People who leave a child, a pet or an empty home behind want to look round the rooms from their phone. A fixed camera shows one corner. They need a remote control camera car: a small indoor Wi-Fi camera that drives about the floor, looks in any direction from where it stands, and raises and lowers its view. It must light a dark room, notice a person moving, and carry speech both ways. It lives on dry hard floors and thin rugs, crosses door strips, and will be driven into furniture and held there.

Recordings go on a microSD card (15 x 11 x 1 mm), which the user changes without tools. Worn or hair-clogged running gear must be reachable with a screwdriver, without opening the camera. The surround of the lens is to be dark and the rest white.

The buyer makes components for consumer electronics on its own lines, with its own tool room. It has no paint shop, so parts reach assembly in their final colour, and assembly is by hand with screwdrivers.

| Need | Target or limit |
|---|---|
| Yearly volume | 50,000 |
| Overall size | at most 130 mm each way |
| Mass | at most 450 g |
| Internal supply | 3.7 V nominal, 3 W on average |
| Running time on a charge | 2.7 h |
| Charging, from USB-C at 5 V, 2 A | at most 5 h |
| Speed on a level floor, at nominal voltage | at least 0.1 m/s |
| Door strip to cross | 3 mm high |
| View, from the horizon | 5° down to 45° up |
| View with lighting and person sensing | 5° down to 25° up |
| Held against furniture under full command | no damage to the drives |

**Design reasoning**

**Looking round without a pan joint**

The camera has to face any direction, and the car has to steer anyway. If I drive the left and right sides separately, the car turns on the spot and the head needs no pan axis. A pan joint would let the camera look aside while driving. But a second geared stepper under the head is 19 mm high, which uses most of the 22 mm I have left under the height limit. It also adds 29 g and a second joint for the wires to cross. I leave it out, so only tilt remains in the head.

**Getting over the door strip**

The simplest base is two driven wheels and a castor. The floor of the chassis is 11 mm up, so a ball castor under it has a radius of 5.5 mm at most. It meets a 3 mm strip at acos(2.5/5.5) = 63° and must be pushed with about twice its own load. If it carries half of 450 g, that is 4.3 N, while the driven wheels grip with 0.8 x 2.2 = 1.8 N. The car would stop there.

A rubber track on each side solves this, because its rear end is driven too. Its outer radius round the wheels is 16.5 mm, so it meets the strip at 35°, which asks for a friction coefficient of 0.70. I count on 0.8 for rubber, so this must be tried on real floors. The lowest part of the chassis is 4.2 mm up. Between the wheels a skid on the chassis backs the ground run, so a strip cannot push the track far upward.

The axles are 67 mm apart and the tracks 75.6 mm. Turning on the spot scrubs the tracks sideways with about 0.8 x 4.4 N x 67/4 = 59 N mm, or 0.8 N of pull on each side. At 16.5 mm that is 13 mN m. Climbing the strip with the whole weight on the 35° slope takes 21 mN m a side, and a track slips on the floor at 29 mN m, or 25 mN m at the estimated 380 g. An N20 gearmotor of 150:1 gives 33 mN m working, so it covers all three. The driver limits each motor to 0.38 A, where it gives 65 mN m. A jammed 5 ohm motor then heats with 0.38² x 5 = 0.7 W.

Each track has 34 pairs of inner teeth, and the acetal wheels have 14 grooves. A rib round the middle of each wheel runs between the two rows and guides the track. I mould the track for centres 3 mm too close. Stretched on, it is 2.7% longer and pulls with about 4 N in each run, so there is no tensioner. With the drive's pull, an idler sees some 10 N. Its steel pin steps from 4 mm to a 3 mm end that is pressed into the chassis; at that step the lever is 9.3 mm and the stress 35 MPa. The drive wheel sits straight on the motor shaft, so the gearbox bushes carry the track's pull. That saves a bearing, but their wear needs a life test.

**Where the energy goes**

3 W for 2.7 h is 8.1 Wh. One 18650 cell of 2,600 mAh holds 9.6 Wh, which leaves 16% for conversion losses and the low-voltage cut-off. A flat pack would have to share the 39 mm between the chassis walls with the base board and the lower part of the camera. The round cell lies across the car instead, and its ends use idle room inside the track loops. A closed tube keeps the rubber off it. The motors lie in the two front bumpers, in line with their wheels.

**A drum inside a ball**

Tilting the whole head would move the speaker and its wires and leave a wide gap to close. I keep a 90 mm ball fixed and turn a camera drum inside it. The drum is 36 mm wide, with a spherical face of 42.2 mm radius. Inside the ball's 2 mm wall this leaves about 0.8 mm. The size comes from the main board, which is 31.2 x 60.4 mm and stands upright behind the lens.

A hobby servo would be lighter, but it hunts audibly beside a microphone and needs power to hold. I use a 24BYJ48 geared stepper. Even if the drum's 80 g lay 10 mm off the axis, it would ask for 8 mN m, against 34 mN m rated. The gears hold it with the power off. The motor rides in the drum with its flatted shaft keyed in a fixed post. On the other side a hollow trunnion turns in a seat and passes the wires. Moulded lugs end the travel at 10° down and 55° up, and the firmware finds its zero against the upper one.

Lamps and person sensor sit about 22° above the lens on the same face, so they follow the view. The window leaves them clear up to 28° of tilt. When the lens rolls fully down, the card slot and the reset button come into the window.

**Parts, colours and tools**

At 50,000 a year the plastic parts are injection moulded. Without a paint shop, each colour needs its own part, so the head splits into a gloss black PC-ABS shell and a white ABS bowl. Chassis, body and side plates are white ABS. The trunnion's cap and the wheels are acetal, since they rub or carry teeth. Bores that lie across the car need slides in the chassis tool; the body parts without any. I keep the walls near 2 mm and give faces along the pull about 0.6° of draft.

**Wires and assembly**

One ten-way harness runs from the base board through the trunnion to the main board. Notched ribs grip it on both sides of the joint, so the tilt twists a free length and doesn't pull on the plugs. The motors are fed from the cell; a 5.1 V converter serves the head alone. I estimate the highest draw at 2.6 A, for a 3 A plug and fuse. Fuses are commonly loaded to 75%, so this peak has to be checked against the fuse's time curve.

The base board goes into the chassis first, then the cell, drives, wheels and tracks. The body is lowered on, and four screws through the bowl clamp it to the chassis. The finished drum is laid in its posts under two screwed caps. The upper shell snaps on and the side plates go on last. There are 29 thread-forming screws of one diameter in two lengths. For service, two screws under the floor free a side plate and uncover that track and its wheels. With the track off, a drive wheel pulls off its shaft and out through the body's arch, with 0.3 mm to spare. An arch 3.2 mm shorter in front and 0.7 mm lower would cover up to 2.7 mm of the wheel, and head and body would have to come off to change it.

**Check against the brief**

- Size: met, 111 x 118 x 108 mm.
- Mass: estimated at 380 g; to be confirmed on the scale.
- Supply and running time: 3.7 V and 2.7 h at 3 W by the sum above; to be tested. The 3 W isn't shown: the head's electronics alone take up to 2.55 W, so the average has to be worked out.
- Charging: 2.6 Ah at 0.8 A is 3.3 h, and about 4 h with the taper; to be tested.
- Speed: 14 x 6.7 mm a turn at 80 rpm gives 0.125 m/s running free; the loaded speed is to be tested.
- Door strip: the chassis clears 3 mm by 1.2 mm; the climb is to be tested.
- View: met, 10° down to 55° up. With lamps and sensing: met, 10° down to 28° up.
- All directions from one spot: met on torque on hard floors, 13 of 33 mN m; on thin rugs to be tested.
- Held against furniture: the tracks slip first, and the current limit covers a jam; heating is to be tested.
- Service by screwdriver: met for cleaning, for the track and for a worn drive wheel, which comes out sideways through the arch. Missed for a worn idler wheel or gearmotor: the idler needs a screwed pin instead of a pressed one, and the motor a plug that isn't under the head.
- Final colours: met, without paint. Whether the black may cover the whole upper head is to be asked of the buyer. Hand assembly: met with screwdrivers except for the idler pins, whose hand press a screwed pin would spare.
- Card without tools: its slot comes into the window; the grip on the card is to be tested.
- Lighting, person sensing, speech and Wi-Fi: to be tested.
- Volume: moulding suits it; tool output is to be tested.

Some weak spots stay open. Above 28° the lamps pass under the shell, and from about 50° they are covered. Nothing takes up slack if a track grows or its rubber relaxes; if teeth then skip in a life test, the idler must be made adjustable. Neither drives nor tilt have an encoder, and the head is not sealed against dust. Changing the cell means taking off a side plate, the shell and the head, because its plug lies under the head. The charger's pins and thresholds must be checked against its data sheet before boards are ordered, and those of processor, image sensor and radio against the types we buy. The USB-C and card sockets and the person sensor's element aren't in the model yet; they must be placed on the boards.

design.py (build123d, millimetres) builds the pieces and their assembly, and ends with product, the parts list, where each made piece names the folder of its shop programs. Its other words: bodies: what moves as one, the first standing still; joins: how the copies of a body hold; joints: a tree, each at 0 in the pose drawn; holds_by: the pair that keeps a setting, or hand, or load; stops: copies that meet at the end of a range; couples: gears, screws, belts and cables; rolls: how it runs on the floor; cables: drawn only; order: each copy with the way it comes from, and how far; show: about six seconds of the product at work; along: threaded on before the wire is fixed; yearly: how many are made in a year; spec: the ratings, loads, sizes and flows of such a product; drives: what moves each axis; tools: tool points with their payload. Part 1 of 2:

FILE: design.py
"""Remote control camera car: a tilting Wi-Fi camera in a ball head, on two rubber tracks."""

from functools import cache
from math import cos, pi, radians, sin, sqrt, tan

from build123d import *


# ---- Moulding and screws
DRAFT = 0.6
WALL = 1.8
SCREW_D = 2
PILOT_R = 0.8  # hole for a 2 mm thread-forming screw
CLEAR_R = 1.15
BOSS_R = 2.1
LEAD_IN = 0.3

# ---- Head; heights are from the ball's centre
BALL_R, BALL_Z, SHELL = 45, 63, 2
SEAM = -5
BOWL_R, BOWL_DROP = 45.3, 1.5  # the bowl is a sphere about a slightly lower centre
CHIN_R = 19.3
CHIN_BACK = -40.3
WINDOW_IN, WINDOW_OUT, WINDOW_SWEEP = 14.7, 16.4, 48  # half widths inside and outside; angle between the round ends
LIP_R, LIP_H, LIP_END = 44.1, 1.3, 22
HOOK_X, HOOK_Y, HOOK_W, HOOK_TIP, HOOK_CATCH, HOOK_BARB, HOOK_NOTCH = 32.5, 20, 4, -13, -10, 0.8, 3.9
HOOK_T, HOOK_ROOT = 1.8, 3.3
HOOK_RAMP = 33  # the barbs' slope, which lets the shell go at a pull of some 40 N
SPEAKER_TURN, SPEAKER_RISE, SPEAKER_SEAT = 5, 16, 41.2
SPEAKER_R, SPEAKER_H = 10, 4
SPEAKER_SOCKET, POCKET_DEPTH = (-30.5, -6, -15), 5  # the foot of the socket at which the shell unplugs
VENT_R, VENT_PITCH = 0.6, 3.5
SLOT_X = 18.8  # the way for the camera drum through bowl and deck
BOWL_FLOOR = 1.7
POST_LEFT, POST_RIGHT, POST_LEFT_Y, POST_RIGHT_Y, POST_R, POST_WEB = -22.4, 29.4, 9.7, 6.5, 2.7, 2.6
CAP_T = 2
POST_RIB_TOP, HARNESS_D, HARNESS_CLIP = -11, 2.4, (-32.5, -14)
LUG_R, LUG_BORE, HIGH_STOP_R, LOW_LUG, LOW_LUG_R = 3, 1.3, 21.7, (-7, -21), 2.6  # the tilt stops

# ---- Camera drum; it looks along -y, the origin is on the tilt axis
TILT_POSE, TILT_LOW, TILT_HIGH = -5, -10, 55  # the lens above the horizon
TILT_LIT = 28  # up to here the window leaves lamps and sensors clear; at night and on watch the firmware tilts no higher
DRUM_R, DRUM_X, DRUM_RIM = 42.2, 18, -11
DRUM_ROOM = 1.1  # between the drum and the bumpers
TONGUE_T, TONGUE_H, TONGUE_SPAN = 0.9, 1.3, (14, 28)  # four tongues locate the lid in the front
LENS_HOLE_R, LENS_DISH_R, LENS_DISH_Y, LENS_PAD_Y = 4.3, 6.7, -40.2, -39
LAMP_X, LAMP_Z, LAMP_R, LAMP_DISH_R = 10.6, 15, 3.8, 4.6
LAMP_H, LAMP_DOME = 5.4, 2.5
PIR_Z, PIR_R, PIR_DISH_R, PIR_RISE = 15.5, 4.7, 5.6, 22
PIR_CROWN = 7  # low enough to pass under the window's edge when the drum turns
PIR_WALL = 0.8
PIR_ELEMENT, PIR_INDEX = 1.9, 1.53  # the element's height over its board; polyethylene at 10 um
FACET_T, FACET_PITCH, FACET_DROP = 1.1, 2.1, 0.4  # seven lenslets inside the crown
EYE_X, EYE_Z, EYE_R, EYE_DISH_R = 11.8, 7, 1.4, 1.9  # status lamp and light sensor
EYE_TUBE_R, EYE_BORE, PIPE_FOOT, PIPE_SEAT, PIPE_TIP = 3.45, 2, -33.3, -36.5, -39
MIC_X, MIC_HOLE_R, MIC_H = -12.8, 0.55, 3
PANEL_X, PANEL_FRONT, PANEL_BACK, PANEL_DEPTH = 12.3, -25.5, -13, 0.3
CARD_X, CARD_Y, CARD_W, SCOOP_FLOOR = -4.2, -17, 11.8, 35.6  # microSD, 11 x 1
CARD_THROAT, CARD_GUIDE, CARD_FUNNEL = 1.3, 34.5, 4  # the slot's width and height where it ends over the board, and its taper
RESET_X, RESET_Y, RESET_R, RESET_FOOT = 9.7, -18, 1.3, 32.4
FLANGE_T, RESET_TRAVEL = 1, 0.2
LAMP_BOARD_Y, LAMP_BOARD_T, LAMP_BOARD_X, LAMP_HOLE_R = -31, 1, 15.3, 7.4
LAMP_SCREWS, LAMP_RESTS = [(-6.5, 7.6), (6.5, 7.6)], [(-11, -8), (11, -8)]
MAIN_BOARD_Y, MAIN_BOARD_T, MAIN_BOARD_X = -15, 1.2, 15.6
MAIN_SCREWS = [(-12.6, -21), (12.6, -21)]
LID_SCREWS = [(-12.8, 21.8), (12.8, 21.8), (0, -33)]
LID_SEAT = MAIN_BOARD_Y + 1.6
LID_SIDE = [(-11, -41), (-9, -41), (10, -22), (27, -12), (27, 12), (-3, 41), (-11, 41)]
LID_VENTS, LID_CLIP = (-26, -2, 1.5, 5), (-7.5, 2, -5.3)
HOLDER_SCREWS = [(-10, 0), (10, 0)]  # M12 x 0.5 lens holder, holes 20 apart
LENS_SHOULDER = -37.6
FOAM_T, SEAL_BORE = 2, 8.4
TRUNNION_R, TRUNNION_BORE, TRUNNION_END, LAY_IN = 6, 4.3, -26, 2.1  # the harness squeezes through the lay-in slot
STEPPER_X, STEPPER_OFFSET, STEPPER_R, STEPPER_EARS, EAR_T = 22.5, 8, 12, 15.5, 0.8  # 24BYJ48
STEPPER_SHAFT_R, STEPPER_FLATS, STEPPER_SHOULDER = 2.5, 3, 27.3

# ---- Body
FENDER_X, FENDER_FRONT, FENDER_Z, FENDER_LENGTH = 36.4, -29.5, 8, 69.2  # the front end's centre, and the distance to the rear one
FENDER_W, FENDER_R, FENDER_H, FENDER_RAKE, FENDER_LEAN = 26.6, 24.5, 37.5, 4, 6  # half axes across, along and up; angles
FENDER_IN, FENDER_OUT, FENDER_RIM = 18.5, 55.6, 12.5
DECK_Z, DECK_T, DECK_X = 36, 1.6, 28
FASCIA_Y, FASCIA_Z = -38.4, 29.6
TAIL_Y = 50
ARCH_Y, ARCH_Z = 14.6, 22.3  # half axes of the side plate's ends; a drive wheel comes out sideways through the arch
PLATE_FOOT, PLATE_CORNER, PLATE_T = 4.5, 7.5, 2.4
PLATE_SCREWS = [(15.5, -4.5), (15.5, 22)]  # under the floor
ARM_W, ARM_Z, ARM_T, ARM_TIP, ARM_PILOT = 5, 7.9, 2, 12.5, 6.6  # the side plate's arms, at their tips
HUB_RINGS = [(-28, 16.5, 9), (39, 19, 11)]
HEAD_SCREWS = [(s * 21.5, y) for s in (-1, 1) for y in (-19, 26.3)]  # a driver reaches them past the drum
HEAD_PILOT = 6.5
HEAD_PEGS = [(-27.5, -14), (27.5, -14)]

# ---- Chassis and running gear
AXLE_Z, FRONT_Y, REAR_Y = 16.5, -28, 39
BUMPER_R, NOSE_SLOT, NOSE_BACK, NOSE_ROOF = 11.8, 4.2, -21.3, (-26.5, 28)
SIDE_X, SIDE_R = 21.5, 12.3
FLOOR_Z, FLOOR_T = 11, 1.6
TRACK_X, TRACK_W, TRACK_T = 37.8, 26, 1.8
WHEEL_R, WHEEL_CROWN, WHEEL_IN, WEB_T, GUIDE_W = 14.7, 2, 10.6, 1.8, 3  # the wheel's middle rib runs between the rows of teeth
WHEEL_TEETH, TRACK_TEETH, PITCH_R = 14, 34, 14.9  # stretched on, the track has the wheels' pitch of 6.7 all round
TOOTH_H, TOOTH_W, TOOTH_L, TOOTH_FLANK, TOOTH_PLAY = 2.4, 2.7, 6.3, 15, 0.4  # width and length at the root
TRACK_STRETCH = 3  # the track is moulded this much short between centres: 2.7%, or 4 N in each run at 60 Shore A
SKID_SIDE = [(-15, 5.9), (-9, 4.9), (20, 4.9), (26, 5.9), (26, 7.3), (20, 6.9), (-9, 6.9), (-15, 7.3)]  # carries the ground run over a sill
HUB_R, HUB_END, IDLER_HUB = 3.5, 7, -7  # along the wheel's axis from its middle
MOTOR_X, MOTOR_W, MOTOR_H, MOTOR_SHAFT, MOTOR_FLAT, MOTOR_HOLES = 33, 12, 10, 3, 2.5, 4.5  # N20 gearmotor
BORE_PLAY, RIB_R, RIB_CRUSH, RIB_ANGLE = 0.05, 0.25, 0.04, 50  # the drive wheel's bore: its play a side, and its two crush ribs
MOUNT_T, MOUNT_END, MOUNT_SCREW_Z, TUNNEL_R = 1.6, 1.4, 8.3, 10
PIN_D, PIN_L, PIN_HEAD_D, PIN_HEAD_H, IDLER_PLAY = 4, 24, 6.5, 2, 0.25
PIN_END_D, PIN_SUNK = 3, 2  # the knurled end, and how deep its shoulder sits in the boss
TURRET_R, TURRET_WALL = 9.4, 1.3  # the ribbed ring round the idler's boss
CELL_Y, CELL_R, CELL_L = 9.5, 9.2, 68  # protected 18650
TUBE_R, TUBE_WALL = 9.5, 1.15  # takes the largest cell, 18.6 across; the wall at the mouth
DUCT_W, DUCT_H, DUCT_LEAN, CELL_LEAD_D = 4.4, 1.6, 45, 1.3  # the covered way for the cell's leads
PAD_T, PAD_FITTED = 3, 2
LEAD_D, LEAD_CLIP = 0.8, (15.2, -9, 19)  # the motors' leads
BASE_BOARD_Z, BASE_BOARD_T, BASE_BOARD_X, BASE_BOARD_FRONT, BASE_BOARD_BACK = 23, 1.6, 18.8, 20, 48.3
BASE_SCREWS = [(-15.4, 37), (15.4, 37)]
USB_X, USB_W, USB_PLUG_W = 8, 9.6, 13  # USB-C socket; its plug's grip is 12.35 x 6.5
SWITCH_X, SWITCH_Y, SWITCH_RISE, SWITCH_TRAVEL = -8, 44.8, 2.3, 2
CHARGE_LAMP_X, CHARGE_LAMP_W = 16.5, 1.6

# ---- Sockets: ways and place on the board
SOCKET_H, PLUG_H = 4.25, 6.3  # JST SH, top entry
MAIN_SOCKETS = {"harness": (10, (-7.5, -12.5)), "stepper": (5, (-10.3, 13)), "speaker": (2, (-2, 13)), "lamps": (8, (0, -22))}
LAMP_SOCKET = (0, -12)
BASE_SOCKETS = {"left": (2, (-15.4, 23.4)), "harness": (10, (-5.5, 22.9)), "right": (2, (15.4, 23.4))}
CELL_SOCKET = (6.95, 23.8)
XH = (3, 2.5, 4.9, 5.75, 7)  # JST XH: ways, pitch, width beyond the pins, depth, height
PICOBLADE = (2, 1.25, 3.5, 3.6, 7)  # Molex PicoBlade, wire to wire
RESET_SWITCH = (RESET_X, RESET_FOOT - 2.1)
AERIAL_SOCKET = (11.5, 27.6)  # U.FL

# ---- Sizes that follow
SLOPE = tan(radians(DRAFT))
SEAM_R = sqrt(BOWL_R**2 - (SEAM + BOWL_DROP) ** 2)
BOWL_BOTTOM = DECK_Z - BALL_Z
LAMP_FACE = LAMP_BOARD_Y - LAMP_BOARD_T
MAIN_FACE = MAIN_BOARD_Y - MAIN_BOARD_T
BASE_FACE = BASE_BOARD_Z + BASE_BOARD_T
SIDE_IN = SIDE_X - 2
IDLER_SEAT = TRACK_X + IDLER_HUB - IDLER_PLAY
PIN_HEAD_X = TRACK_X + HUB_END + IDLER_PLAY
PIN_SHOULDER_X = IDLER_SEAT - PIN_SUNK
PLATE_FACE = FENDER_OUT - 0.3
PLATE_BACK = PLATE_FACE - PLATE_T
HOOKS = [(sx, sy * HOOK_Y) for sx in (-1, 1) for sy in (-1, 1)]
SPEAKER_WAY = Vector(-cos(radians(SPEAKER_TURN)) * cos(radians(SPEAKER_RISE)), sin(radians(SPEAKER_TURN)) * cos(radians(SPEAKER_RISE)), sin(radians(SPEAKER_RISE)))
SPEAKER_AT = SPEAKER_WAY * SPEAKER_SEAT
ADD, CUT, KEEP = Mode.ADD, Mode.SUBTRACT, Mode.INTERSECT
ON_BASE = (Align.CENTER, Align.CENTER, Align.MIN)


# ---- Features that many pieces share. A place on a plane across x is (y, z), across y (x, z), across z (x, y).
def point(axis, level, u, v):
    return Vector({"x": (level, u, v), "y": (u, level, v), "z": (u, v, level)}[axis])


def across(axis, level):
    return {"x": Plane.YZ.offset(level), "y": Plane.XZ.offset(-level), "z": Plane.XY.offset(level)}[axis]


def draw_out(sketch, axis, start, end, taper=0, mode=ADD):
    """Extrudes a sketch that lies at start as far as end; it narrows by the taper."""
    way = point(axis, 1 if end > start else -1, 0, 0)
    faces = [face if face.normal_at().dot(way) > 0 else -face for face in sketch.faces()]
    extrude(faces, abs(end - start), dir=way, taper=taper, mode=mode)


def prism(axis, start, end, corners, taper=0, mode=ADD, radius=0):
    with BuildSketch(across(axis, start)) as outline:
        Polygon(*corners, align=None)
        if radius:
            fillet(outline.vertices(), radius)
    draw_out(outline.sketch, axis, start, end, taper, mode)


def block(axis, start, end, u0, u1, v0, v1, taper=0, mode=ADD, radius=0):
    u0, u1, v0, v1 = *sorted((u0, u1)), *sorted((v0, v1))
    prism(axis, start, end, [(u0, v0), (u1, v0), (u1, v1), (u0, v1)], taper, mode, radius)


def rounds(axis, start, end, places, radius, end_radius=None, mode=ADD):
    """Pins, bosses or holes from start to end; conical if the end has a radius of its own."""
    way, length = point(axis, 1 if end > start else -1, 0, 0), abs(end - start)
    with Locations(*[Plane(point(axis, start, u, v), z_dir=way).location for u, v in places]):
        if end_radius is None:
            Cylinder(radius, length, align=ON_BASE, mode=mode)
        else:
            Cone(radius, end_radius, length, align=ON_BASE, mode=mode)


def bosses(axis, top, root, places, radius=BOSS_R):
    rounds(axis, top, root, places, radius, radius + abs(root - top) * SLOPE)


def pilots(axis, top, floor, places, mode=CUT):
    """Cored holes for thread-forming screws, with a lead-in."""
    rounds(axis, top, floor, places, PILOT_R, PILOT_R - abs(floor - top) * SLOPE * 0.9, mode)
    rounds(axis, top, top + (LEAD_IN if floor > top else -LEAD_IN) * 1.5, places, PILOT_R + LEAD_IN, PILOT_R - LEAD_IN / 2, mode)


def turned(corners, mode=ADD):
    """Revolves a profile of (radius, z) about z."""
    with BuildSketch(Plane.XZ) as profile:
        Polygon(*corners, align=None)
    revolve(profile.sketch, Axis.Z, mode=mode)


def ball(radius, z=0, mode=ADD):
    with Locations((0, 0, z)):
        Sphere(radius, rotation=(0, 0, 90), mode=mode)


def on_circle(radius, angle, centre=(0, 0)):
    return (centre[0] + radius * cos(radians(angle)), centre[1] + radius * sin(radians(angle)))


# ---- Head
@cache
def head_form(inset):
    """The ball: a sphere above, and a short cone of draft down to the seam. Below it the outside takes the bowl's curve, and the inside runs on with draft."""
    top, foot = BALL_R - inset, -CHIN_R - 3
    waist = (SEAM_R - inset, SEAM)
    curve = [(sqrt(BOWL_R**2 - (z + BOWL_DROP) ** 2), z) for z in ((SEAM + foot) / 2, foot)]
    with BuildPart() as form:
        with BuildSketch(Plane.YZ):
            with BuildLine():
                ThreePointArc((0, top), on_circle(top, 45), on_circle(top, 1.2))
                Line(on_circle(top, 1.2), waist)
                below = Line(waist, (waist[0] + (SEAM - foot) * SLOPE, foot)) if inset else ThreePointArc(waist, *curve)
                Polyline(below @ 1, (0, foot), (0, top))
            make_face()
        revolve(axis=Axis.Z)
    return form.part


@cache
def window_form():
    """The window's bevel: two half cones and the sweep between them."""
    inner, outer = Vector(WINDOW_IN, -sqrt((BALL_R - SHELL) ** 2 - WINDOW_IN**2)), Vector(WINDOW_OUT, -sqrt(BALL_R**2 - WINDOW_OUT**2))
    near, far = inner - (outer - inner) * 0.8, inner + (outer - inner) * 2.4
    half = [(0, near.Y), (near.X, near.Y), (far.X, far.Y), (far.X, -BALL_R - 2), (0, -BALL_R - 2)]
    with BuildPart() as end:
        with BuildSketch():
            Polygon(*half, align=None)
        revolve(axis=Axis.Y, revolution_arc=180)
    with BuildPart() as form:
        with BuildSketch():
            Polygon(*half[1:4], *[(-x, y) for x, y in half[3:0:-1]], align=None)
        revolve(axis=Axis((0, 0, 0), (-1, 0, 0)), revolution_arc=WINDOW_SWEEP)
        add(end.part)
        add(end.part.rotate(Axis.Y, 180).rotate(Axis.X, -WINDOW_SWEEP))
    return form.part


def vent_places():
    with BuildSketch(mode=Mode.PRIVATE):
        grid = HexLocations(VENT_PITCH / 2, 7, 7, align=None).local_locations
    middle = grid[24].position
    spots = [spot.position - middle for spot in grid]
    return [(SPEAKER_AT.Y + spot.X, SPEAKER_AT.Z + 0.6 + spot.Y) for spot in spots if spot.length < 2.1 * VENT_PITCH]


def hook_notch(side, front, back, reach, mode):
    """The notch over a hook's barb; its floor is a ramp."""
    root, nose, past = HOOK_X - HOOK_BARB - 0.1, HOOK_X - HOOK_BARB, HOOK_X + 0.2
    ramp = lambda x: HOOK_CATCH - (x - nose) * tan(radians(HOOK_RAMP))
    corners = [(root, ramp(root)), (past, ramp(past)), (reach, ramp(past)), (reach, HOOK_CATCH + HOOK_NOTCH), (root, HOOK_CATCH + HOOK_NOTCH)]
    prism("y", front, back, [(side * x, z) for x, z in corners], mode=mode)


@cache
def make_upper_shell():
    with BuildPart() as fittings:
        # Land for the speaker, with a sound channel and two locating ribs
        with Locations(Plane(SPEAKER_AT, z_dir=SPEAKER_WAY).location):
            Cylinder(SPEAKER_R + 4, 5, align=ON_BASE)
        with BuildSketch(across("x", -BALL_R - 5)) as channel:
            with Locations((SPEAKER_AT.Y, SPEAKER_AT.Z - 10)):
                SlotCenterToCenter(20, 16.6, rotation=90)
        draw_out(channel.sketch, "x", -BALL_R - 5, -30, mode=CUT)
        for side in (-1, 1):
            y = SPEAKER_AT.Y + side * (SPEAKER_R + 0.9) - 0.2
            block("z", 32, 8, -44, -37.2 + side * 0.9, y - 0.7, y + 0.7, DRAFT)
        # Snap hooks, each tied to the wall by a rib
        for side, y in HOOKS:
            rise = 32 - HOOK_TIP
            grow = rise * SLOPE
            block("z", 32, HOOK_TIP, side * (HOOK_X - HOOK_T - grow), side * (HOOK_X + grow), y - HOOK_W / 2 - grow, y + HOOK_W / 2 + grow, DRAFT)
            block("z", 26, HOOK_ROOT, side * (HOOK_X - 1), side * 41, y - 0.72, y + 0.72, DRAFT)
            lead = [(HOOK_X - HOOK_BARB - 0.1, HOOK_TIP - 0.1), (HOOK_X + 1, HOOK_TIP - 0.1), (HOOK_X + 1, HOOK_TIP + 3.6)]
            prism("y", y - 3, y + 3, [(side * x, z) for x, z in lead], mode=CUT)
            hook_notch(side, y - 3, y + 3, HOOK_X + 1, CUT)
        add(head_form(SHELL / 2), mode=KEEP)
    with BuildPart() as kept:
        rounds("z", SEAM, BALL_R + 1, [(0, 0)], BALL_R + 2)
        rounds("y", -30, -BALL_R - 2, [(0, 0)], CHIN_R)
    with BuildPart() as rebate:
        rounds("z", SEAM - 1, SEAM + LIP_H + 0.1, [(0, 0)], LIP_R + 0.1, LIP_R + 0.05)
        block("z", SEAM - 2, 0, -LIP_END + 0.3, LIP_END - 0.3, -50, 0, mode=CUT)
    with BuildPart() as room:  # flat behind the chin, so that the core can leave
        add(head_form(SHELL))
        prism("x", -25, 25, [(CHIN_BACK + 30 * SLOPE, 30), (CHIN_BACK - 30 * SLOPE, -30), (-50, -30), (-50, 30)], mode=CUT)
    with BuildPart() as shell:
        add(head_form(0))
        add(room.part, mode=CUT)
        add(kept.part, mode=KEEP)
        add(window_form(), mode=CUT)
        add(rebate.part, mode=CUT)
        add(fittings.part)
        rounds("x", -BALL_R - 1, -36, vent_places(), VENT_R, mode=CUT)
    return shell.part


def post_places(side):
    x, y = (POST_LEFT, POST_LEFT_Y) if side < 0 else (POST_RIGHT, POST_RIGHT_Y)
    return [(x, -y), (x, y)]


def socket_width(ways, pitch, ends):
    return (ways - 1) * pitch + ends


def post_top(side):
    return 0 if side < 0 else STEPPER_SHAFT_R + 0.05


def catch_windows():
    """The ways for the steel that forms the underside of the four catches."""
    for side, y in HOOKS:
        block("z", BOWL_BOTTOM - 1, HOOK_CATCH, side * (HOOK_X - HOOK_BARB - 0.5), side * (HOOK_X + 1.9), y - 2.7, y + 2.7, DRAFT, CUT)


@cache
def make_bowl():
    floor = BOWL_BOTTOM + BOWL_FLOOR
    with BuildPart() as fittings:
        for side in (-1, 1):
            block("z", BOWL_BOTTOM, floor, side * SLOT_X, side * BALL_R, -BALL_R, BALL_R)
            # Pivot posts: two screw towers and the web that carries the seat
            (x, y0), (_, y1) = post_places(side)
            web = x - POST_WEB / 2 if side < 0 else STEPPER_SHOULDER + 0.1
            grow = (post_top(side) - floor) * SLOPE
            bosses("z", post_top(side), floor, post_places(side), POST_R)
            block("z", floor, post_top(side), web - grow, web + POST_WEB + grow, y0, y1, DRAFT)
            for y in (y0, y1):  # ribs to the wall, against a knock from the side
                block("z", floor, POST_RIB_TOP, x, side * BALL_R, y - 0.68, y + 0.68, DRAFT)
        clip_x, clip_z = HARNESS_CLIP  # a notch in the left rear rib grips the harness
        block("z", POST_RIB_TOP, clip_z - HARNESS_D, clip_x - HARNESS_D / 2, clip_x + HARNESS_D / 2, POST_LEFT_Y - 2, POST_LEFT_Y + 2, 2, CUT)
        # A pocket for the speaker's socket, slit for its wires
        x, y, z = SPEAKER_SOCKET
        w, d, top = socket_width(*PICOBLADE[:3]) / 2 - 0.02, PICOBLADE[3] / 2, z + POCKET_DEPTH
        block("z", floor, top, x - w - 1.4, x + w + 1.4, -POST_LEFT_Y, y + d + 1.4, DRAFT)
        block("z", top, z, x - w, x + w, y - d, y + d, mode=CUT)
        block("z", top, top - 2 * LEAD_IN, x - w - LEAD_IN, x + w + LEAD_IN, y - d - LEAD_IN, y + d + LEAD_IN, 35, CUT)
        block("z", top, floor, x - 1.4, x + 1.4, y - 1.3, y + d + 2, DRAFT, CUT)
        # The block that ends the downward tilt
        lug = Vector(*LOW_LUG).rotate(Axis.Z, -TILT_LOW)
        block("z", floor, lug.Y + 1, SLOT_X + 0.7, SLOT_X + 0.7 + POST_WEB, lug.X + LOW_LUG_R, lug.X + LOW_LUG_R + 4.5, DRAFT)
        rounds("x", POST_LEFT - 2, POST_LEFT + 2, [(0, 0)], TRUNNION_R + 0.1, mode=CUT)
        prism("x", POST_LEFT - 2, POST_LEFT + 2, [(-TRUNNION_R - 0.6, 0.1), (-TRUNNION_R + 0.5, -1.5), (TRUNNION_R - 0.5, -1.5), (TRUNNION_R + 0.6, 0.1)], mode=CUT)
        flat, top = STEPPER_FLATS / 2 + 0.02, post_top(1)
        key = [(flat, -STEPPER_SHAFT_R - 0.02), (flat, top - 0.5), (flat + 0.4, top + 0.1)]
        prism("x", STEPPER_SHOULDER - 1, STEPPER_SHOULDER + 4, key + [(-y, z) for y, z in key[::-1]], mode=CUT)
        # Catches for the upper shell's hooks: a bar between two ribs
        for side, y in HOOKS:
            for rib in (y - 3, y + 3):
                block("z", BOWL_BOTTOM, HOOK_CATCH + 2.2, side * (HOOK_X + 0.1), side * 42, rib - 0.85, rib + 0.85, DRAFT)
            bar = [(HOOK_X - HOOK_BARB, HOOK_CATCH), (HOOK_X + 1.5, HOOK_CATCH), (HOOK_X + 1.45, HOOK_CATCH + 2.2), (HOOK_X + 0.1, HOOK_CATCH + 2.2), (HOOK_X - HOOK_BARB, HOOK_CATCH + 0.9)]
            prism("y", y - 2.45, y + 2.45, [(side * x, z) for x, z in bar])
        ball(BOWL_R - SHELL / 2, -BOWL_DROP, KEEP)
    with BuildPart() as lip:
        turned([(SEAM_R - SHELL + 0.01, SEAM - 0.1), (LIP_R, SEAM - 0.1), (LIP_R - 0.02, SEAM + LIP_H - LEAD_IN), (LIP_R - LEAD_IN, SEAM + LIP_H), (SEAM_R - SHELL + 0.03, SEAM + LIP_H)])
        block("z", SEAM - 2, 0, -LIP_END, LIP_END, -50, 0, mode=CUT)
    with BuildPart() as bowl:
        ball(BOWL_R, -BOWL_DROP)
        ball(BOWL_R - SHELL, -BOWL_DROP, CUT)
        rounds("z", BOWL_BOTTOM, SEAM, [(0, 0)], BALL_R + 2, mode=KEEP)
        rounds("y", -30, -BALL_R - 2, [(0, 0)], CHIN_R + 0.1, mode=CUT)
        add(lip.part)
        add(fittings.part)
        catch_windows()
        for side in (-1, 1):  # the towers are cored from below
            rounds("z", BOWL_BOTTOM, post_top(side) - 7, post_places(side), 1.7, 1.45, CUT)
            pilots("z", post_top(side), post_top(side) - 7, post_places(side))
        rounds("z", BOWL_BOTTOM, floor, HEAD_SCREWS, CLEAR_R, mode=CUT)
        rounds("z", BOWL_BOTTOM, floor, HEAD_PEGS, 1.35, 1.3, CUT)
    return bowl.part


@cache
def make_trunnion_cap():
    with BuildPart() as cap:
        with BuildSketch():
            SlotCenterToCenter(2 * POST_LEFT_Y, 2 * POST_R, rotation=90)
        extrude(amount=CAP_T, taper=DRAFT)
        with BuildSketch(across("x", -POST_WEB / 2)) as arch:
            Circle(TRUNNION_R + 1.7)
            Rectangle(30, 20, align=(Align.CENTER, Align.MAX), mode=CUT)
        draw_out(arch.sketch, "x", -POST_WEB / 2, POST_WEB / 2)
        rounds("x", -POST_WEB / 2, POST_WEB / 2, [(0, 0)], TRUNNION_R + 0.1, mode=CUT)
        for side in (-1, 1):
            block("z", 0, CAP_T, side * POST_WEB / 2, side * 4, -TRUNNION_R - 1.3, TRUNNION_R + 1.3, mode=CUT)
        rounds("z", 0, CAP_T, [(0, y) for _, y in post_places(-1)], CLEAR_R, mode=CUT)
    return cap.part


@cache
def make_shaft_cap():
    with BuildPart() as cap:
        with BuildSketch():
            SlotCenterToCenter(2 * POST_RIGHT_Y, 2 * POST_R, rotation=90)
        extrude(amount=CAP_T, taper=DRAFT)
        rounds("z", 0, CAP_T, [(0, y) for _, y in post_places(1)], CLEAR_R, mode=CUT)
    return cap.part


# ---- Camera drum
@cache
def drum_form(inset):
    """A sphere between two flat cheeks, in front of the rim."""
    half = DRUM_X - inset
    with BuildPart() as form:
        Sphere(DRUM_R - inset, rotation=(0, 90, 0))
        prism("z", -50, 50, [(-half, DRUM_RIM), (-half + 35 * SLOPE, DRUM_RIM - 35), (half - 35 * SLOPE, DRUM_RIM - 35), (half, DRUM_RIM)], mode=KEEP)
    return form.part


def panel_outline(start, end, mode=ADD):
    block("z", start, end, -PANEL_X, PANEL_X, PANEL_FRONT, PANEL_BACK, mode=mode, radius=3)


@cache
def service_openings():
    """The card slot, a funnel with a finger scoop, and the reset hole."""
    with BuildPart() as openings:
        with BuildSketch(across("z", CARD_GUIDE - 0.2)) as slot:
            with Locations((CARD_X, CARD_Y)):
                RectangleRounded(CARD_W - 0.2, CARD_THROAT, 0.3)
        draw_out(slot.sketch, "z", CARD_GUIDE - 0.2, 44, -CARD_FUNNEL)
        with BuildSketch(across("z", 44)) as scoop:
            with Locations((CARD_X, CARD_Y - 1.8)):
                Ellipse(CARD_W / 2 - 0.5, 2.2)
        draw_out(scoop.sketch, "z", 44, SCOOP_FLOOR)
        rounds("z", 44, 32.5, [(RESET_X, RESET_Y)], RESET_R + 0.2, RESET_R + 0.09)
    return openings.part


EYES = [(-EYE_X, EYE_Z), (EYE_X, EYE_Z)]


def face_dish(x, z, radius, depth):
    """A countersink, square to the face."""
    way = Vector(x, -sqrt(DRUM_R**2 - x**2 - z**2), z).normalized()
    with Locations(Plane(way * (sqrt(DRUM_R**2 - radius**2) - depth), z_dir=way).location):
        Cone(radius - depth, radius + 1, depth + 1, align=ON_BASE)


def tongues(room, mode=ADD):
    inner, outer, tip = DRUM_X - WALL - 10 * room, DRUM_X - WALL + TONGUE_T + room, DRUM_RIM - TONGUE_H - 2 * room
    section = [(inner, DRUM_RIM), (outer, DRUM_RIM), (outer, tip + 0.5), (outer - (0 if room else LEAD_IN), tip), (inner, tip)]
    for side in (-1, 1):
        for way in (-1, 1):
            prism("z", way * (TONGUE_SPAN[0] - room), way * (TONGUE_SPAN[1] + room), [(side * x, y) for x, y in section], mode=mode)


@cache
def face_openings():
    with BuildPart() as openings:
        dish = [(-DRUM_R - 1, LENS_DISH_R + 2.5), (LENS_DISH_Y, LENS_HOLE_R)]
        rounds("y", dish[0][0], dish[1][0], [(0, 0)], dish[0][1], dish[1][1])
        rounds("y", LENS_DISH_Y, LENS_PAD_Y, [(0, 0)], LENS_HOLE_R)
        rounds("y", -DRUM_R, LAMP_FACE, [(-LAMP_X, LAMP_Z), (LAMP_X, LAMP_Z)], LAMP_R + 0.18, LAMP_R + 0.08)
        rounds("y", -DRUM_R - 1, LAMP_FACE, [(0, PIR_Z)], PIR_R + 0.18, PIR_R + 0.07)
        rounds("y", -DRUM_R, PIPE_SEAT, EYES, EYE_R + 0.01, EYE_R - 0.03)
        face_dish(0, DRUM_R * sin(radians(PIR_RISE)), PIR_DISH_R, 2)
        for side in (-1, 1):
            face_dish(side * LAMP_X, LAMP_Z, LAMP_DISH_R, 1.5)
            face_dish(side * EYE_X, EYE_Z, EYE_DISH_R, 1)
        rounds("y", -DRUM_R, -38.4, [(MIC_X, 0)], MIC_HOLE_R)
    return openings.part


@cache
def make_drum_front():
    seat = LAMP_FACE - FLANGE_T
    with BuildPart() as fittings:
        bosses("y", LENS_PAD_Y, -DRUM_R, [(0, 0)], 8.3)
        bosses("y", seat, -DRUM_R, [(-LAMP_X, LAMP_Z), (LAMP_X, LAMP_Z)], LAMP_R + 1.2)  # light baffles
        bosses("y", seat, -DRUM_R, [(0, PIR_Z)], PIR_R + 1.3)
        bosses("y", LAMP_FACE, -DRUM_R, EYES, EYE_TUBE_R)  # tubes that stand on the board, and keep the lamps' light from the sensor
        for x, z in EYES:
            block("y", -DRUM_R, seat, x * 1.2, x * 1.5, z - 1.2, z + 1.2, DRAFT)
        bosses("y", LAMP_FACE - MIC_H + 0.2, -DRUM_R, [(MIC_X, 0)], 2)  # sound duct
        bosses("y", LAMP_FACE, -DRUM_R, LAMP_SCREWS)
        bosses("y", LAMP_FACE, -DRUM_R, LAMP_RESTS, 0.8)
        bosses("y", MAIN_FACE, -DRUM_R, MAIN_SCREWS + LID_SCREWS[:2], 2)
        bosses("y", MAIN_BOARD_Y, -DRUM_R, LID_SCREWS[2:], 2)
        for x, z in MAIN_SCREWS + LID_SCREWS[:2]:
            block("y", -35, MAIN_FACE - 0.5, x * 1.1, x * 1.4, z - 1.2, z + 1.2, DRAFT)
        block("y", -26, MAIN_BOARD_Y, CARD_X - CARD_W / 2 - 1.4, CARD_X + CARD_W / 2 + 1.4, CARD_GUIDE, 42, DRAFT)  # walls of the card's slot, down to the board
        add(drum_form(WALL / 2), mode=KEEP)
    with BuildPart() as panel:
        panel_outline(20, 45)
        Sphere(DRUM_R - PANEL_DEPTH, rotation=(0, 90, 0), mode=CUT)
    with BuildPart() as front:
        add(drum_form(0))
        add(drum_form(WALL), mode=CUT)
        add(fittings.part)
        add(face_openings(), mode=CUT)
        add(panel.part, mode=CUT)
        add(service_openings(), mode=CUT)
        block("y", seat, seat - 2.2, -0.65, 0.65, PIR_Z - PIR_R - 2, PIR_Z, mode=CUT)  # the dome's keyway
        rounds("y", LAMP_FACE - MIC_H + 0.2, -38.4, [(MIC_X, 0)], 1, 0.95, CUT)
        rounds("y", LAMP_FACE, PIPE_SEAT, EYES, EYE_BORE, EYE_BORE - 0.06, CUT)
        tongues(0.05, CUT)
        for top, places in ((LAMP_FACE, LAMP_SCREWS), (MAIN_FACE, MAIN_SCREWS + LID_SCREWS[:2]), (MAIN_BOARD_Y, LID_SCREWS[2:])):
            for x, z in places:
                pilots("y", top, -sqrt((DRUM_R - WALL) ** 2 - (sqrt(x * x + z * z) + 0.4) ** 2), [(x, z)])
    return front.part


@cache
def lid_form(inset):
    rim = sqrt(DRUM_R**2 - DRUM_RIM**2)
    with BuildPart() as form:
        with BuildSketch(across("x", -DRUM_X)) as side:
            Polygon((DRUM_RIM - 5, -41), *LID_SIDE[1:-1], (DRUM_RIM - 5, 41), align=None)
            fillet(side.vertices().filter_by_position(Axis.X, 5, 30), 8)
            if inset:
                offset(amount=-inset, kind=Kind.INTERSECTION)
        extrude(side.sketch, 2 * DRUM_X, dir=(1, 0, 0))
        rounds("y", DRUM_RIM, 30, [(0, 0)], rim - inset, rim - inset - 41 * tan(radians(2)), KEEP)
        if inset:
            half = DRUM_X - inset
            prism("z", -50, 50, [(-half, DRUM_RIM), (half, DRUM_RIM), (half - 41 * SLOPE, 30), (-half + 41 * SLOPE, 30)], mode=KEEP)
    return form.part


def stepper_outline(start, end, room, mode=ADD):
    """The stepper's can and lead cover, seen along its shaft."""
    with BuildSketch(across("x", start)) as outline:
        with Locations((STEPPER_OFFSET, 0)):
            Circle(STEPPER_R + room)
            Rectangle(15.5 + room, 13 + 2 * room, align=(Align.MIN, Align.CENTER))
    draw_out(outline.sketch, "x", start, end, DRAFT if room else 0, mode)


EAR_PLACES = [(STEPPER_OFFSET, -STEPPER_EARS), (STEPPER_OFFSET, STEPPER_EARS)]
HIGH_STOP_Y = POST_LEFT_Y + POST_R + LUG_R + 0.19  # where the left lug meets the rear tower of the left post
HIGH_LUG = tuple(Vector(HIGH_STOP_Y, -sqrt(HIGH_STOP_R**2 - HIGH_STOP_Y**2)).rotate(Axis.Z, TILT_HIGH))[:2]
LUGS = {-1: (HIGH_LUG, LUG_R, POST_LEFT - POST_WEB / 2), 1: (LOW_LUG, LOW_LUG_R, STEPPER_X)}  # place, radius and end on each cheek


def tower_bores(mode):
    rounds("y", LID_SEAT, 30, LID_SCREWS, 2.1, 2.1 + (30 - LID_SEAT) * SLOPE, mode)


def trunnion_bore(mode):
    """The bore, and the slot from the rim through which the leads are laid in."""
    rounds("x", TRUNNION_END, -DRUM_X + 3, [(0, 0)], TRUNNION_BORE + 0.12, TRUNNION_BORE, mode)
    block("x", TRUNNION_END, -DRUM_X + 3, DRUM_RIM - 0.5, 0, -LAY_IN / 2, LAY_IN / 2, DRAFT, mode)


def lug_core(side, mode):
    place, _, end = LUGS[side]
    rounds("x", end, side * (DRUM_X - 0.4), [place], LUG_BORE + 0.08, LUG_BORE, mode)


def stepper_openings(mode):
    stepper_outline(DRUM_X + 1, DRUM_X - 3, 0.12, mode)
    pilots("x", STEPPER_X, DRUM_X - 2.5, EAR_PLACES, mode)


@cache
def make_drum_lid():
    with BuildPart() as towers:
        bosses("y", MAIN_BOARD_Y, 30, LID_SCREWS, 3.2)
        for x, z in LID_SCREWS[:2]:  # webs to the cheeks
            block("y", 30, DRUM_RIM + 0.5, x, x * 1.5, z - 2.4, z + 2.4, DRAFT)
        x, y, z = LID_CLIP  # a slotted rib grips the harness, so that its twist doesn't reach the plug
        block("y", 30, y - 2.5, -DRUM_X, x + 3.5, z - 0.85, z + 0.85, DRAFT)
        block("y", y - 2.5, y + HARNESS_D / 2 + 0.2, x - HARNESS_D / 2, x + HARNESS_D / 2, z - 2, z + 2, 2, CUT)
        add(lid_form(WALL / 2), mode=KEEP)
        bosses("y", MAIN_BOARD_Y, DRUM_RIM, LID_SCREWS, 3.2)
    with BuildPart() as lid:
        add(lid_form(0))
        add(lid_form(WALL), mode=CUT)
        add(towers.part)
        tongues(0)
        tower_bores(CUT)
        rounds("y", MAIN_BOARD_Y, LID_SEAT, LID_SCREWS, CLEAR_R, mode=CUT)
        for z in LID_VENTS:
            block("y", 0, 30, -11, 11, z - 0.8, z + 0.8, mode=CUT, radius=0.5)
        # Hollow trunnion, its thrust shoulder and the lugs that end the tilt
        shoulder = POST_LEFT + POST_WEB / 2 + 0.25
        bosses("x", shoulder, -DRUM_X, [(0, 0)], TRUNNION_R + 0.7)
        rounds("x", shoulder, TRUNNION_END + 0.4, [(0, 0)], TRUNNION_R - 0.02, TRUNNION_R - 0.07)
        rounds("x", TRUNNION_END + 0.4, TRUNNION_END, [(0, 0)], TRUNNION_R - 0.07, TRUNNION_R - 0.4)
        trunnion_bore(CUT)
        for side, (place, radius, end) in LUGS.items():
            bosses("x", end, side * DRUM_X, [place], radius)
            lug_core(side, CUT)
        # Seat of the stepper
        bosses("x", STEPPER_X, DRUM_X, EAR_PLACES, 2.4)
        stepper_openings(CUT)
    return lid.part


@cache
def make_lamp_lens():
    shoulder = LAMP_H - LAMP_DOME
    with BuildPart() as lens:
        with BuildSketch(Plane.XZ):
            with BuildLine():
                Polyline((LAMP_R - 0.03, shoulder), (LAMP_R, FLANGE_T), (LAMP_R + 0.65, FLANGE_T), (LAMP_R + 0.67, 0), (LAMP_R - 1.05, 0), (LAMP_R - 1.1, shoulder - 0.4))
                TangentArc((0, LAMP_H - 1.3), (LAMP_R - 1.1, shoulder - 0.4), tangent=(1, 0))
                Line((0, LAMP_H - 1.3), (0, LAMP_H))
                TangentArc((0, LAMP_H), (LAMP_R - 0.03, shoulder), tangent=(1, 0))
            make_face()
        revolve(axis=Axis.Z)
    return lens.part


@cache
def make_light_pipe():
    foot, length = PIPE_FOOT - PIPE_SEAT, PIPE_FOOT - PIPE_TIP
    with BuildPart() as pipe:
        turned([(0, 0), (EYE_BORE - 0.15, 0), (EYE_BORE - 0.19, foot), (EYE_R, foot), (EYE_R, length - LEAD_IN), (EYE_R - LEAD_IN, length), (0, length)])
    return pipe.part


CROWN_AHEAD, CROWN_UP = on_circle(DRUM_R + 0.1 - PIR_CROWN, PIR_RISE)
CROWN_CENTRE = Vector(0, CROWN_UP - PIR_Z, CROWN_AHEAD + LAMP_FACE)


@cache
def pir_form(inset):
    """The dome, whose crown leans up with the face."""
    with BuildPart() as form:
        with Locations(CROWN_CENTRE):
            Sphere(PIR_CROWN - inset, rotation=(90, 0, 0))
        rounds("z", -1, CROWN_CENTRE.Z, [(0, CROWN_CENTRE.Y)], PIR_CROWN + 3)
        rounds("z", 0, 12, [(0, 0)], PIR_R - inset, PIR_R - inset - 12 * SLOPE, KEEP)
    return form.part


@cache
def make_pir_dome():
    """Of the black polyethylene that passes infrared. Each lenslet focuses one zone of the room on the element."""
    with BuildPart() as room:
        add(pir_form(PIR_WALL))
        for x, y in [(0, 0)] + [on_circle(FACET_PITCH, angle) for angle in range(0, 360, 60)]:
            y -= FACET_DROP + CROWN_CENTRE.Y
            apex = Vector(x, y, sqrt((PIR_CROWN - FACET_T) ** 2 - x**2 - y**2))
            focus = (CROWN_CENTRE + apex - Vector(0, 0, PIR_ELEMENT)).length
            radius = 1 / (1 / (PIR_INDEX - 1) / focus - 1 / PIR_CROWN)
            with Locations(Plane(CROWN_CENTRE + apex + apex.normalized() * radius, x_dir=apex, z_dir=apex.cross(Vector(0, 1, 0))).location):
                Sphere(radius, mode=CUT)
    with BuildPart() as dome:
        with BuildSketch():
            Circle(PIR_R + 1.1)
            Rectangle(2 * PIR_R + 1.4, 20, mode=KEEP)
        extrude(amount=FLANGE_T)
        block("z", 0, FLANGE_T + 2, -0.6, 0.6, -PIR_R - 1, -PIR_R + 0.5)  # key
        add(pir_form(0))
        add(room.part, mode=CUT)
    return dome.part


@cache
def make_light_seal():
    with BuildPart() as seal:
        Cylinder(7.4, FOAM_T, align=ON_BASE)
        Hole(SEAL_BORE / 2)
    return seal.part


@cache
def make_reset_button():
    with BuildPart() as button:
        turned([(0, 0), (RESET_R + 0.6, 0), (RESET_R + 0.58, 0.8), (RESET_R, 0.8), (RESET_R - 0.04, 3.6), (RESET_R - 0.35, 3.9), (0, 3.9)])
    return button.part


# ---- Boards
@cache
def make_lamp_board():
    x = LAMP_BOARD_X
    with BuildPart() as board:
        with BuildSketch() as outline:
            Polygon((-x, -15.5), (x, -15.5), (x, 17.5), (12.5, 19.2), (9.5, 19.2), (6, 22), (-6, 22), (-9.5, 19.2), (-12.5, 19.2), (-x, 17.5), align=None)
            Circle(LAMP_HOLE_R, mode=CUT)
            with Locations(*LAMP_SCREWS):
                Circle(1.1, mode=CUT)
        extrude(amount=LAMP_BOARD_T)
    return board.part


@cache
def make_main_board():
    x = MAIN_BOARD_X
    with BuildPart() as board:
        with BuildSketch() as outline:
            Polygon((-x, -26), (x, -26), (x, 32), (6.1, 32), (3.7, 34.4), (-11.8, 34.4), (-x, 32), align=None)
            with Locations(*MAIN_SCREWS, *LID_SCREWS[:2], *HOLDER_SCREWS):
                Circle(1.1, mode=CUT)
        extrude(amount=MAIN_BOARD_T)
    return board.part


@cache
def make_base_board():
    with BuildPart() as board:
        with BuildSketch():
            with Locations((0, BASE_BOARD_FRONT)):
                Rectangle(2 * BASE_BOARD_X, BASE_BOARD_BACK - BASE_BOARD_FRONT, align=(Align.CENTER, Align.MIN))
            with Locations(*BASE_SCREWS):
                Circle(1.1, mode=CUT)
            with Locations(*[(SWITCH_X + side * 4.1, SWITCH_Y) for side in (-1, 1)]):  # the slide switch's legs
                Circle(0.75, mode=CUT)
        extrude(amount=BASE_BOARD_T)
    return board.part


# ---- Body
FENDER_PLACE = Pos(FENDER_X, FENDER_FRONT, FENDER_Z) * Rot(FENDER_RAKE, -FENDER_LEAN, 0)


@cache
def fender_form(inset):
    """A capsule of elliptic section that rises toward the rear and leans inward, between two flat sides."""
    with BuildPart() as end:
        with BuildSketch(Plane.XZ):
            Circle(FENDER_R - inset)
            Rectangle(60, 30, align=(Align.CENTER, Align.MIN), mode=KEEP)
        revolve(axis=Axis.X, revolution_arc=180)
        scale(by=tuple((half - inset) / (FENDER_R - inset) for half in (FENDER_W, FENDER_R, FENDER_H)), about=(0, 0, 0))
    with BuildPart() as capsule:
        add(end.part)
        extrude(end.faces().group_by(Axis.Y)[-1], FENDER_LENGTH, dir=(0, 1, 0))
        add(Pos(0, FENDER_LENGTH, 0) * end.part.rotate(Axis.Z, 180))
    inner, outer, lean = FENDER_IN + inset, FENDER_OUT - inset, 45 * SLOPE
    with BuildPart() as form:
        add(FENDER_PLACE * capsule.part)
        prism("y", -70, 80, [(inner, FENDER_RIM), (outer, FENDER_RIM), (outer - lean, FENDER_RIM + 45), (inner + lean, FENDER_RIM + 45)], mode=KEEP)
    return form.part


def side_outline(x, grow):
    """The side plate's outline: two elliptic ends on the fender's raked axis, cut off level at the fender's rim."""
    rake = Pos(FENDER_FRONT, FENDER_Z + 1) * Rot(0, 0, FENDER_RAKE)
    with BuildSketch() as arch:
        with Locations(rake, rake * Pos(FENDER_LENGTH, 0)):
            Ellipse(ARCH_Y + grow, ARCH_Z + grow)
        with Locations(rake):
            Rectangle(FENDER_LENGTH, 2 * (ARCH_Z + grow), align=(Align.MIN, Align.CENTER))
        with Locations((0, FENDER_RIM)):
            Rectangle(200, 60, align=(Align.CENTER, Align.MIN), mode=KEEP)
    return across("x", x) * arch.sketch


def chassis_arch(start, end, mode=ADD):
    """The room for the ends of the chassis wall."""
    with BuildSketch(across("x", start)) as arch:
        with BuildLine():
            front, top, back = (on_circle(SIDE_R + 0.15, angle, (FRONT_Y, AXLE_Z)) for angle in (179, 90, 1))
            ThreePointArc(front, top, back)
            Polyline(back, (back[0] + 0.1, 10), (front[0] - 0.1, 10), front)
        make_face()
        Polygon((40, 10), (TAIL_Y + 0.45, 10), (TAIL_Y + 0.25, FASCIA_Z), (40, FASCIA_Z), align=None)
    draw_out(arch.sketch, "x", start, end, mode=mode)


@cache
def body_room():
    """What the right half of the body encloses."""
    with BuildPart() as saddle:
        ball(BOWL_R + 0.15 + WALL, BALL_Z - BOWL_DROP)
        block("z", DECK_Z - DECK_T, 70, -60, 60, -60, 60, mode=KEEP)
    with BuildPart() as room:
        add(fender_form(WALL))
        prism("x", 0, DECK_X - WALL, [(FASCIA_Y + WALL - 0.2, FENDER_RIM), (TAIL_Y - WALL + 0.3, FENDER_RIM), (TAIL_Y - WALL, DECK_Z - DECK_T), (FASCIA_Y + WALL, DECK_Z - DECK_T)])
        add(saddle.part, mode=CUT)
    return room.part


@cache
def make_body():
    with BuildPart() as saddle:
        ball(BOWL_R + 0.15, BALL_Z - BOWL_DROP)
        block("z", DECK_Z, 70, -60, 60, -60, 60, mode=KEEP)
    with BuildPart() as deck:
        with BuildSketch(Plane.YZ) as side:
            Polygon((FASCIA_Y - 0.2, 18), (TAIL_Y + 0.2, 18), (TAIL_Y, DECK_Z), (FASCIA_Y, DECK_Z), align=None)
            fillet(side.vertices().group_by(Axis.Y)[-1], 0.8)
        extrude(amount=DECK_X)
        block("z", 10, FASCIA_Z, -1, FENDER_IN + 0.3, -60, 60, mode=CUT)
    with BuildPart() as half:
        add(fender_form(0))
        add(deck.part)
        add(body_room(), mode=CUT)
        add(saddle.part, mode=CUT)
        # Arches for the side plate and for the chassis wall
        draw_out(side_outline(FENDER_OUT - 2.6, 0.15), "x", FENDER_OUT - 2.6, FENDER_OUT + 1, mode=CUT)
        chassis_arch(FENDER_IN - 1, SIDE_X + 0.3, CUT)
    with BuildPart() as opening:
        rounds("z", 30, DECK_Z + 1, [(0, 0)], 34.4, 34.5)
        block("z", 30, DECK_Z + 1, -SLOT_X, SLOT_X, -60, 60, mode=KEEP)
    with BuildPart() as body:
        add(half.part)
        mirror(about=Plane.YZ)
        add(opening.part, mode=CUT)
        rounds("z", DECK_Z - DECK_T, DECK_Z, HEAD_SCREWS, CLEAR_R, mode=CUT)
        rounds("z", DECK_Z, DECK_Z + BOWL_FLOOR, HEAD_PEGS, 1.25, 1.1)
        for side in (-1, 1):  # ribs that centre it between the chassis walls
            for y in (-32.5, 43):
                block("z", DECK_Z - DECK_T, DECK_Z - DECK_T - 2.5, side * (SIDE_IN - 1.3), side * (SIDE_IN + 0.1), y - 2.5, y + 2.5, 2)
    return body.part


def tube_bore(x):
    return TUBE_R + (x - SIDE_IN) * SLOPE


def beside_cell(across_it, out):
    """A place in the duct for the cell's leads, as (y, z)."""
    way = Vector(across_it, out).rotate(Axis.Z, -DUCT_LEAN)
    return (CELL_Y + way.X, AXLE_Z + way.Y)

def duct(start, end, grow, radius, mode=ADD):
    """The duct's outline, grown by a wall or shrunk by a clearance; it narrows from its start."""
    grow += (start - SIDE_IN) * SLOPE
    half, top = DUCT_W / 2 + grow, TUBE_R + DUCT_H + grow
    prism("x", start, end, [beside_cell(-half, 7), beside_cell(half, 7), beside_cell(half, top), beside_cell(-half, top)], DRAFT, mode, radius)


def arms(start, end, room, mode=ADD):
    """The side plate's two arms, or with room their windows."""
    grow = (start - ARM_TIP) * SLOPE + room
    for _, y in PLATE_SCREWS:
        block("x", start, end, y - ARM_W / 2 - grow, y + ARM_W / 2 + grow, ARM_Z - grow, ARM_Z + ARM_T + grow, DRAFT, mode, 0.4 + grow)


@cache
def side_plate():
    """The right one. It stops on the cell's tube, which its spigot closes; two arms reach through the track to screws under the floor, so that it comes off by itself."""
    spigot = CELL_L / 2 + PAD_FITTED
    face = side_outline(PLATE_FACE, 0)
    box = face.bounding_box()
    with BuildSketch(across("x", PLATE_FACE)) as foot:
        with Locations((box.center().Y, PLATE_FOOT)):
            Rectangle(box.size.Y, FENDER_RIM - PLATE_FOOT, align=(Align.CENTER, Align.MIN))
        fillet(foot.vertices().group_by(Axis.Y)[0], PLATE_CORNER)
    with BuildPart() as plate:
        draw_out(face, "x", PLATE_FACE, PLATE_BACK)
        draw_out(foot.sketch, "x", PLATE_FACE, PLATE_BACK)
        with BuildSketch(across("x", PLATE_FACE)) as marks:
            for y, z, radius in HUB_RINGS:
                with Locations((y, z)):
                    Circle(radius)
                    Circle(radius - 1.1, mode=CUT)
            with Locations((-2, 16.5)):
                SlotOverall(18, 3.4, rotation=14)
        draw_out(marks.sketch, "x", PLATE_FACE, PLATE_FACE - 0.5, mode=CUT)
        # Arms with a chamfered tip
        arms(PLATE_BACK, ARM_TIP, 0)
        chamfer(plate.faces().group_by(Axis.X)[0].edges(), LEAD_IN)
        rounds("z", ARM_Z - 1, ARM_Z + ARM_T + 1, PLATE_SCREWS, CLEAR_R, mode=CUT)
        # Spigot, with a key that stops the duct's mouth
        centre = [(CELL_Y, AXLE_Z)]
        rounds("x", PLATE_BACK, spigot + 0.5, centre, tube_bore(PLATE_BACK) - 0.12, TUBE_R - 0.05)
        rounds("x", spigot + 0.5, spigot, centre, TUBE_R - 0.05, TUBE_R - 0.05 - LEAD_IN)
        duct(PLATE_BACK, PLATE_BACK - 4, -0.15, 0.4)
        rounds("x", PLATE_BACK, spigot, centre, CELL_R - 1.2, CELL_R - 0.95, CUT)
        block("x", PLATE_BACK, spigot, CELL_Y - 0.75, CELL_Y + 0.75, AXLE_Z - CELL_R + 0.5, AXLE_Z + CELL_R - 0.5, DRAFT)
        # A socket that backs the head of the idler's pin in a knock, and pegs that keep pin and drive wheel on
        mouth, socket, idler = PIN_HEAD_X + 0.3, PIN_HEAD_D / 2 + 0.25, [(REAR_Y, AXLE_Z)]
        rounds("x", mouth, PLATE_BACK, idler, socket + 1.3, socket + 1.45)
        rounds("x", mouth, PLATE_BACK, idler, socket, socket - 0.12, CUT)
        rounds("x", mouth, mouth + 2 * LEAD_IN, idler, socket + LEAD_IN, socket - LEAD_IN, CUT)
        for y, end in ((FRONT_Y, TRACK_X + HUB_END + 0.7), (REAR_Y, PIN_HEAD_X + PIN_HEAD_H + 0.4)):
            bosses("x", end, PLATE_BACK, [(y, AXLE_Z)], 1.1)
    return plate.part


def make_right_side_plate():
    return side_plate()


@cache
def make_left_side_plate():
    with BuildPart() as plate:
        add(mirror(side_plate(), Plane.YZ, mode=Mode.PRIVATE))
    return plate.part


# ---- Chassis
MOUNT_SCREWS = [(FRONT_Y, AXLE_Z - MOUNT_SCREW_Z), (FRONT_Y, AXLE_Z + MOUNT_SCREW_Z)]
TUNNEL_END = NOSE_SLOT + 2.1
WALL_TOP = DECK_Z - DECK_T
ARM_SEAT = ARM_Z + ARM_T + 0.05


@cache
def side_cores():
    """What is cored from the right side: the motor's tunnel, its screw holes, the cell's tube and duct, the arms' windows and the idler pin's hole."""
    with BuildPart() as cores:
        with BuildSketch(across("x", SIDE_X)) as tunnel:
            with Locations((FRONT_Y, AXLE_Z)):
                Circle(TUNNEL_R)
            for y, z in MOUNT_SCREWS:
                with Locations((y, z + (z - AXLE_Z) / 2)):
                    SlotCenterToCenter(MOUNT_SCREW_Z, 3.7, rotation=90, mode=CUT)
        draw_out(tunnel.sketch, "x", SIDE_X, TUNNEL_END, DRAFT)
        rounds("x", SIDE_X, TUNNEL_END + 1, MOUNT_SCREWS, PILOT_R, PILOT_R - 0.14)
        through = SIDE_IN - 0.2
        rounds("x", PLATE_BACK, through, [(CELL_Y, AXLE_Z)], tube_bore(PLATE_BACK), tube_bore(through))
        rounds("x", PLATE_BACK, PLATE_BACK - 2 * LEAD_IN, [(CELL_Y, AXLE_Z)], tube_bore(PLATE_BACK) + LEAD_IN, tube_bore(PLATE_BACK) - LEAD_IN)
        duct(PLATE_BACK, through, 0, 0.55)
        arms(SIDE_X, through, 0.2)
        idler = [(REAR_Y, AXLE_Z)]
        rounds("x", IDLER_SEAT, through, idler, PIN_END_D / 2 - 0.02)
        rounds("x", IDLER_SEAT, PIN_SHOULDER_X, idler, PIN_D / 2)
        rounds("x", IDLER_SEAT, IDLER_SEAT - 2 * LEAD_IN, idler, PIN_D / 2 + LEAD_IN, PIN_D / 2 - LEAD_IN)
    return cores.part


def nose_slot(start, mode):
    prism("y", start, 0, [(-NOSE_SLOT - 0.18, 0), (NOSE_SLOT + 0.18, 0), (NOSE_SLOT - 0.14, 30), (-NOSE_SLOT + 0.14, 30)], mode=mode)


def tail_notches(mode):  # for the charging socket, the switch and the charge lamp
    for x, width in ((USB_X, USB_W), (SWITCH_X, 5 + SWITCH_TRAVEL), (CHARGE_LAMP_X, CHARGE_LAMP_W)):
        prism("y", TAIL_Y - 1.7, TAIL_Y + 1, [(x - width / 2, BASE_FACE - 0.1), (x + width / 2, BASE_FACE - 0.1), (x + width / 2 + 0.1, 30), (x - width / 2 - 0.1, 30)], mode=mode)
    block("z", 30, BASE_FACE - 2, USB_X - USB_PLUG_W / 2, USB_X + USB_PLUG_W / 2, TAIL_Y - 0.45, TAIL_Y + 1, DRAFT, mode)  # room for the plug's grip
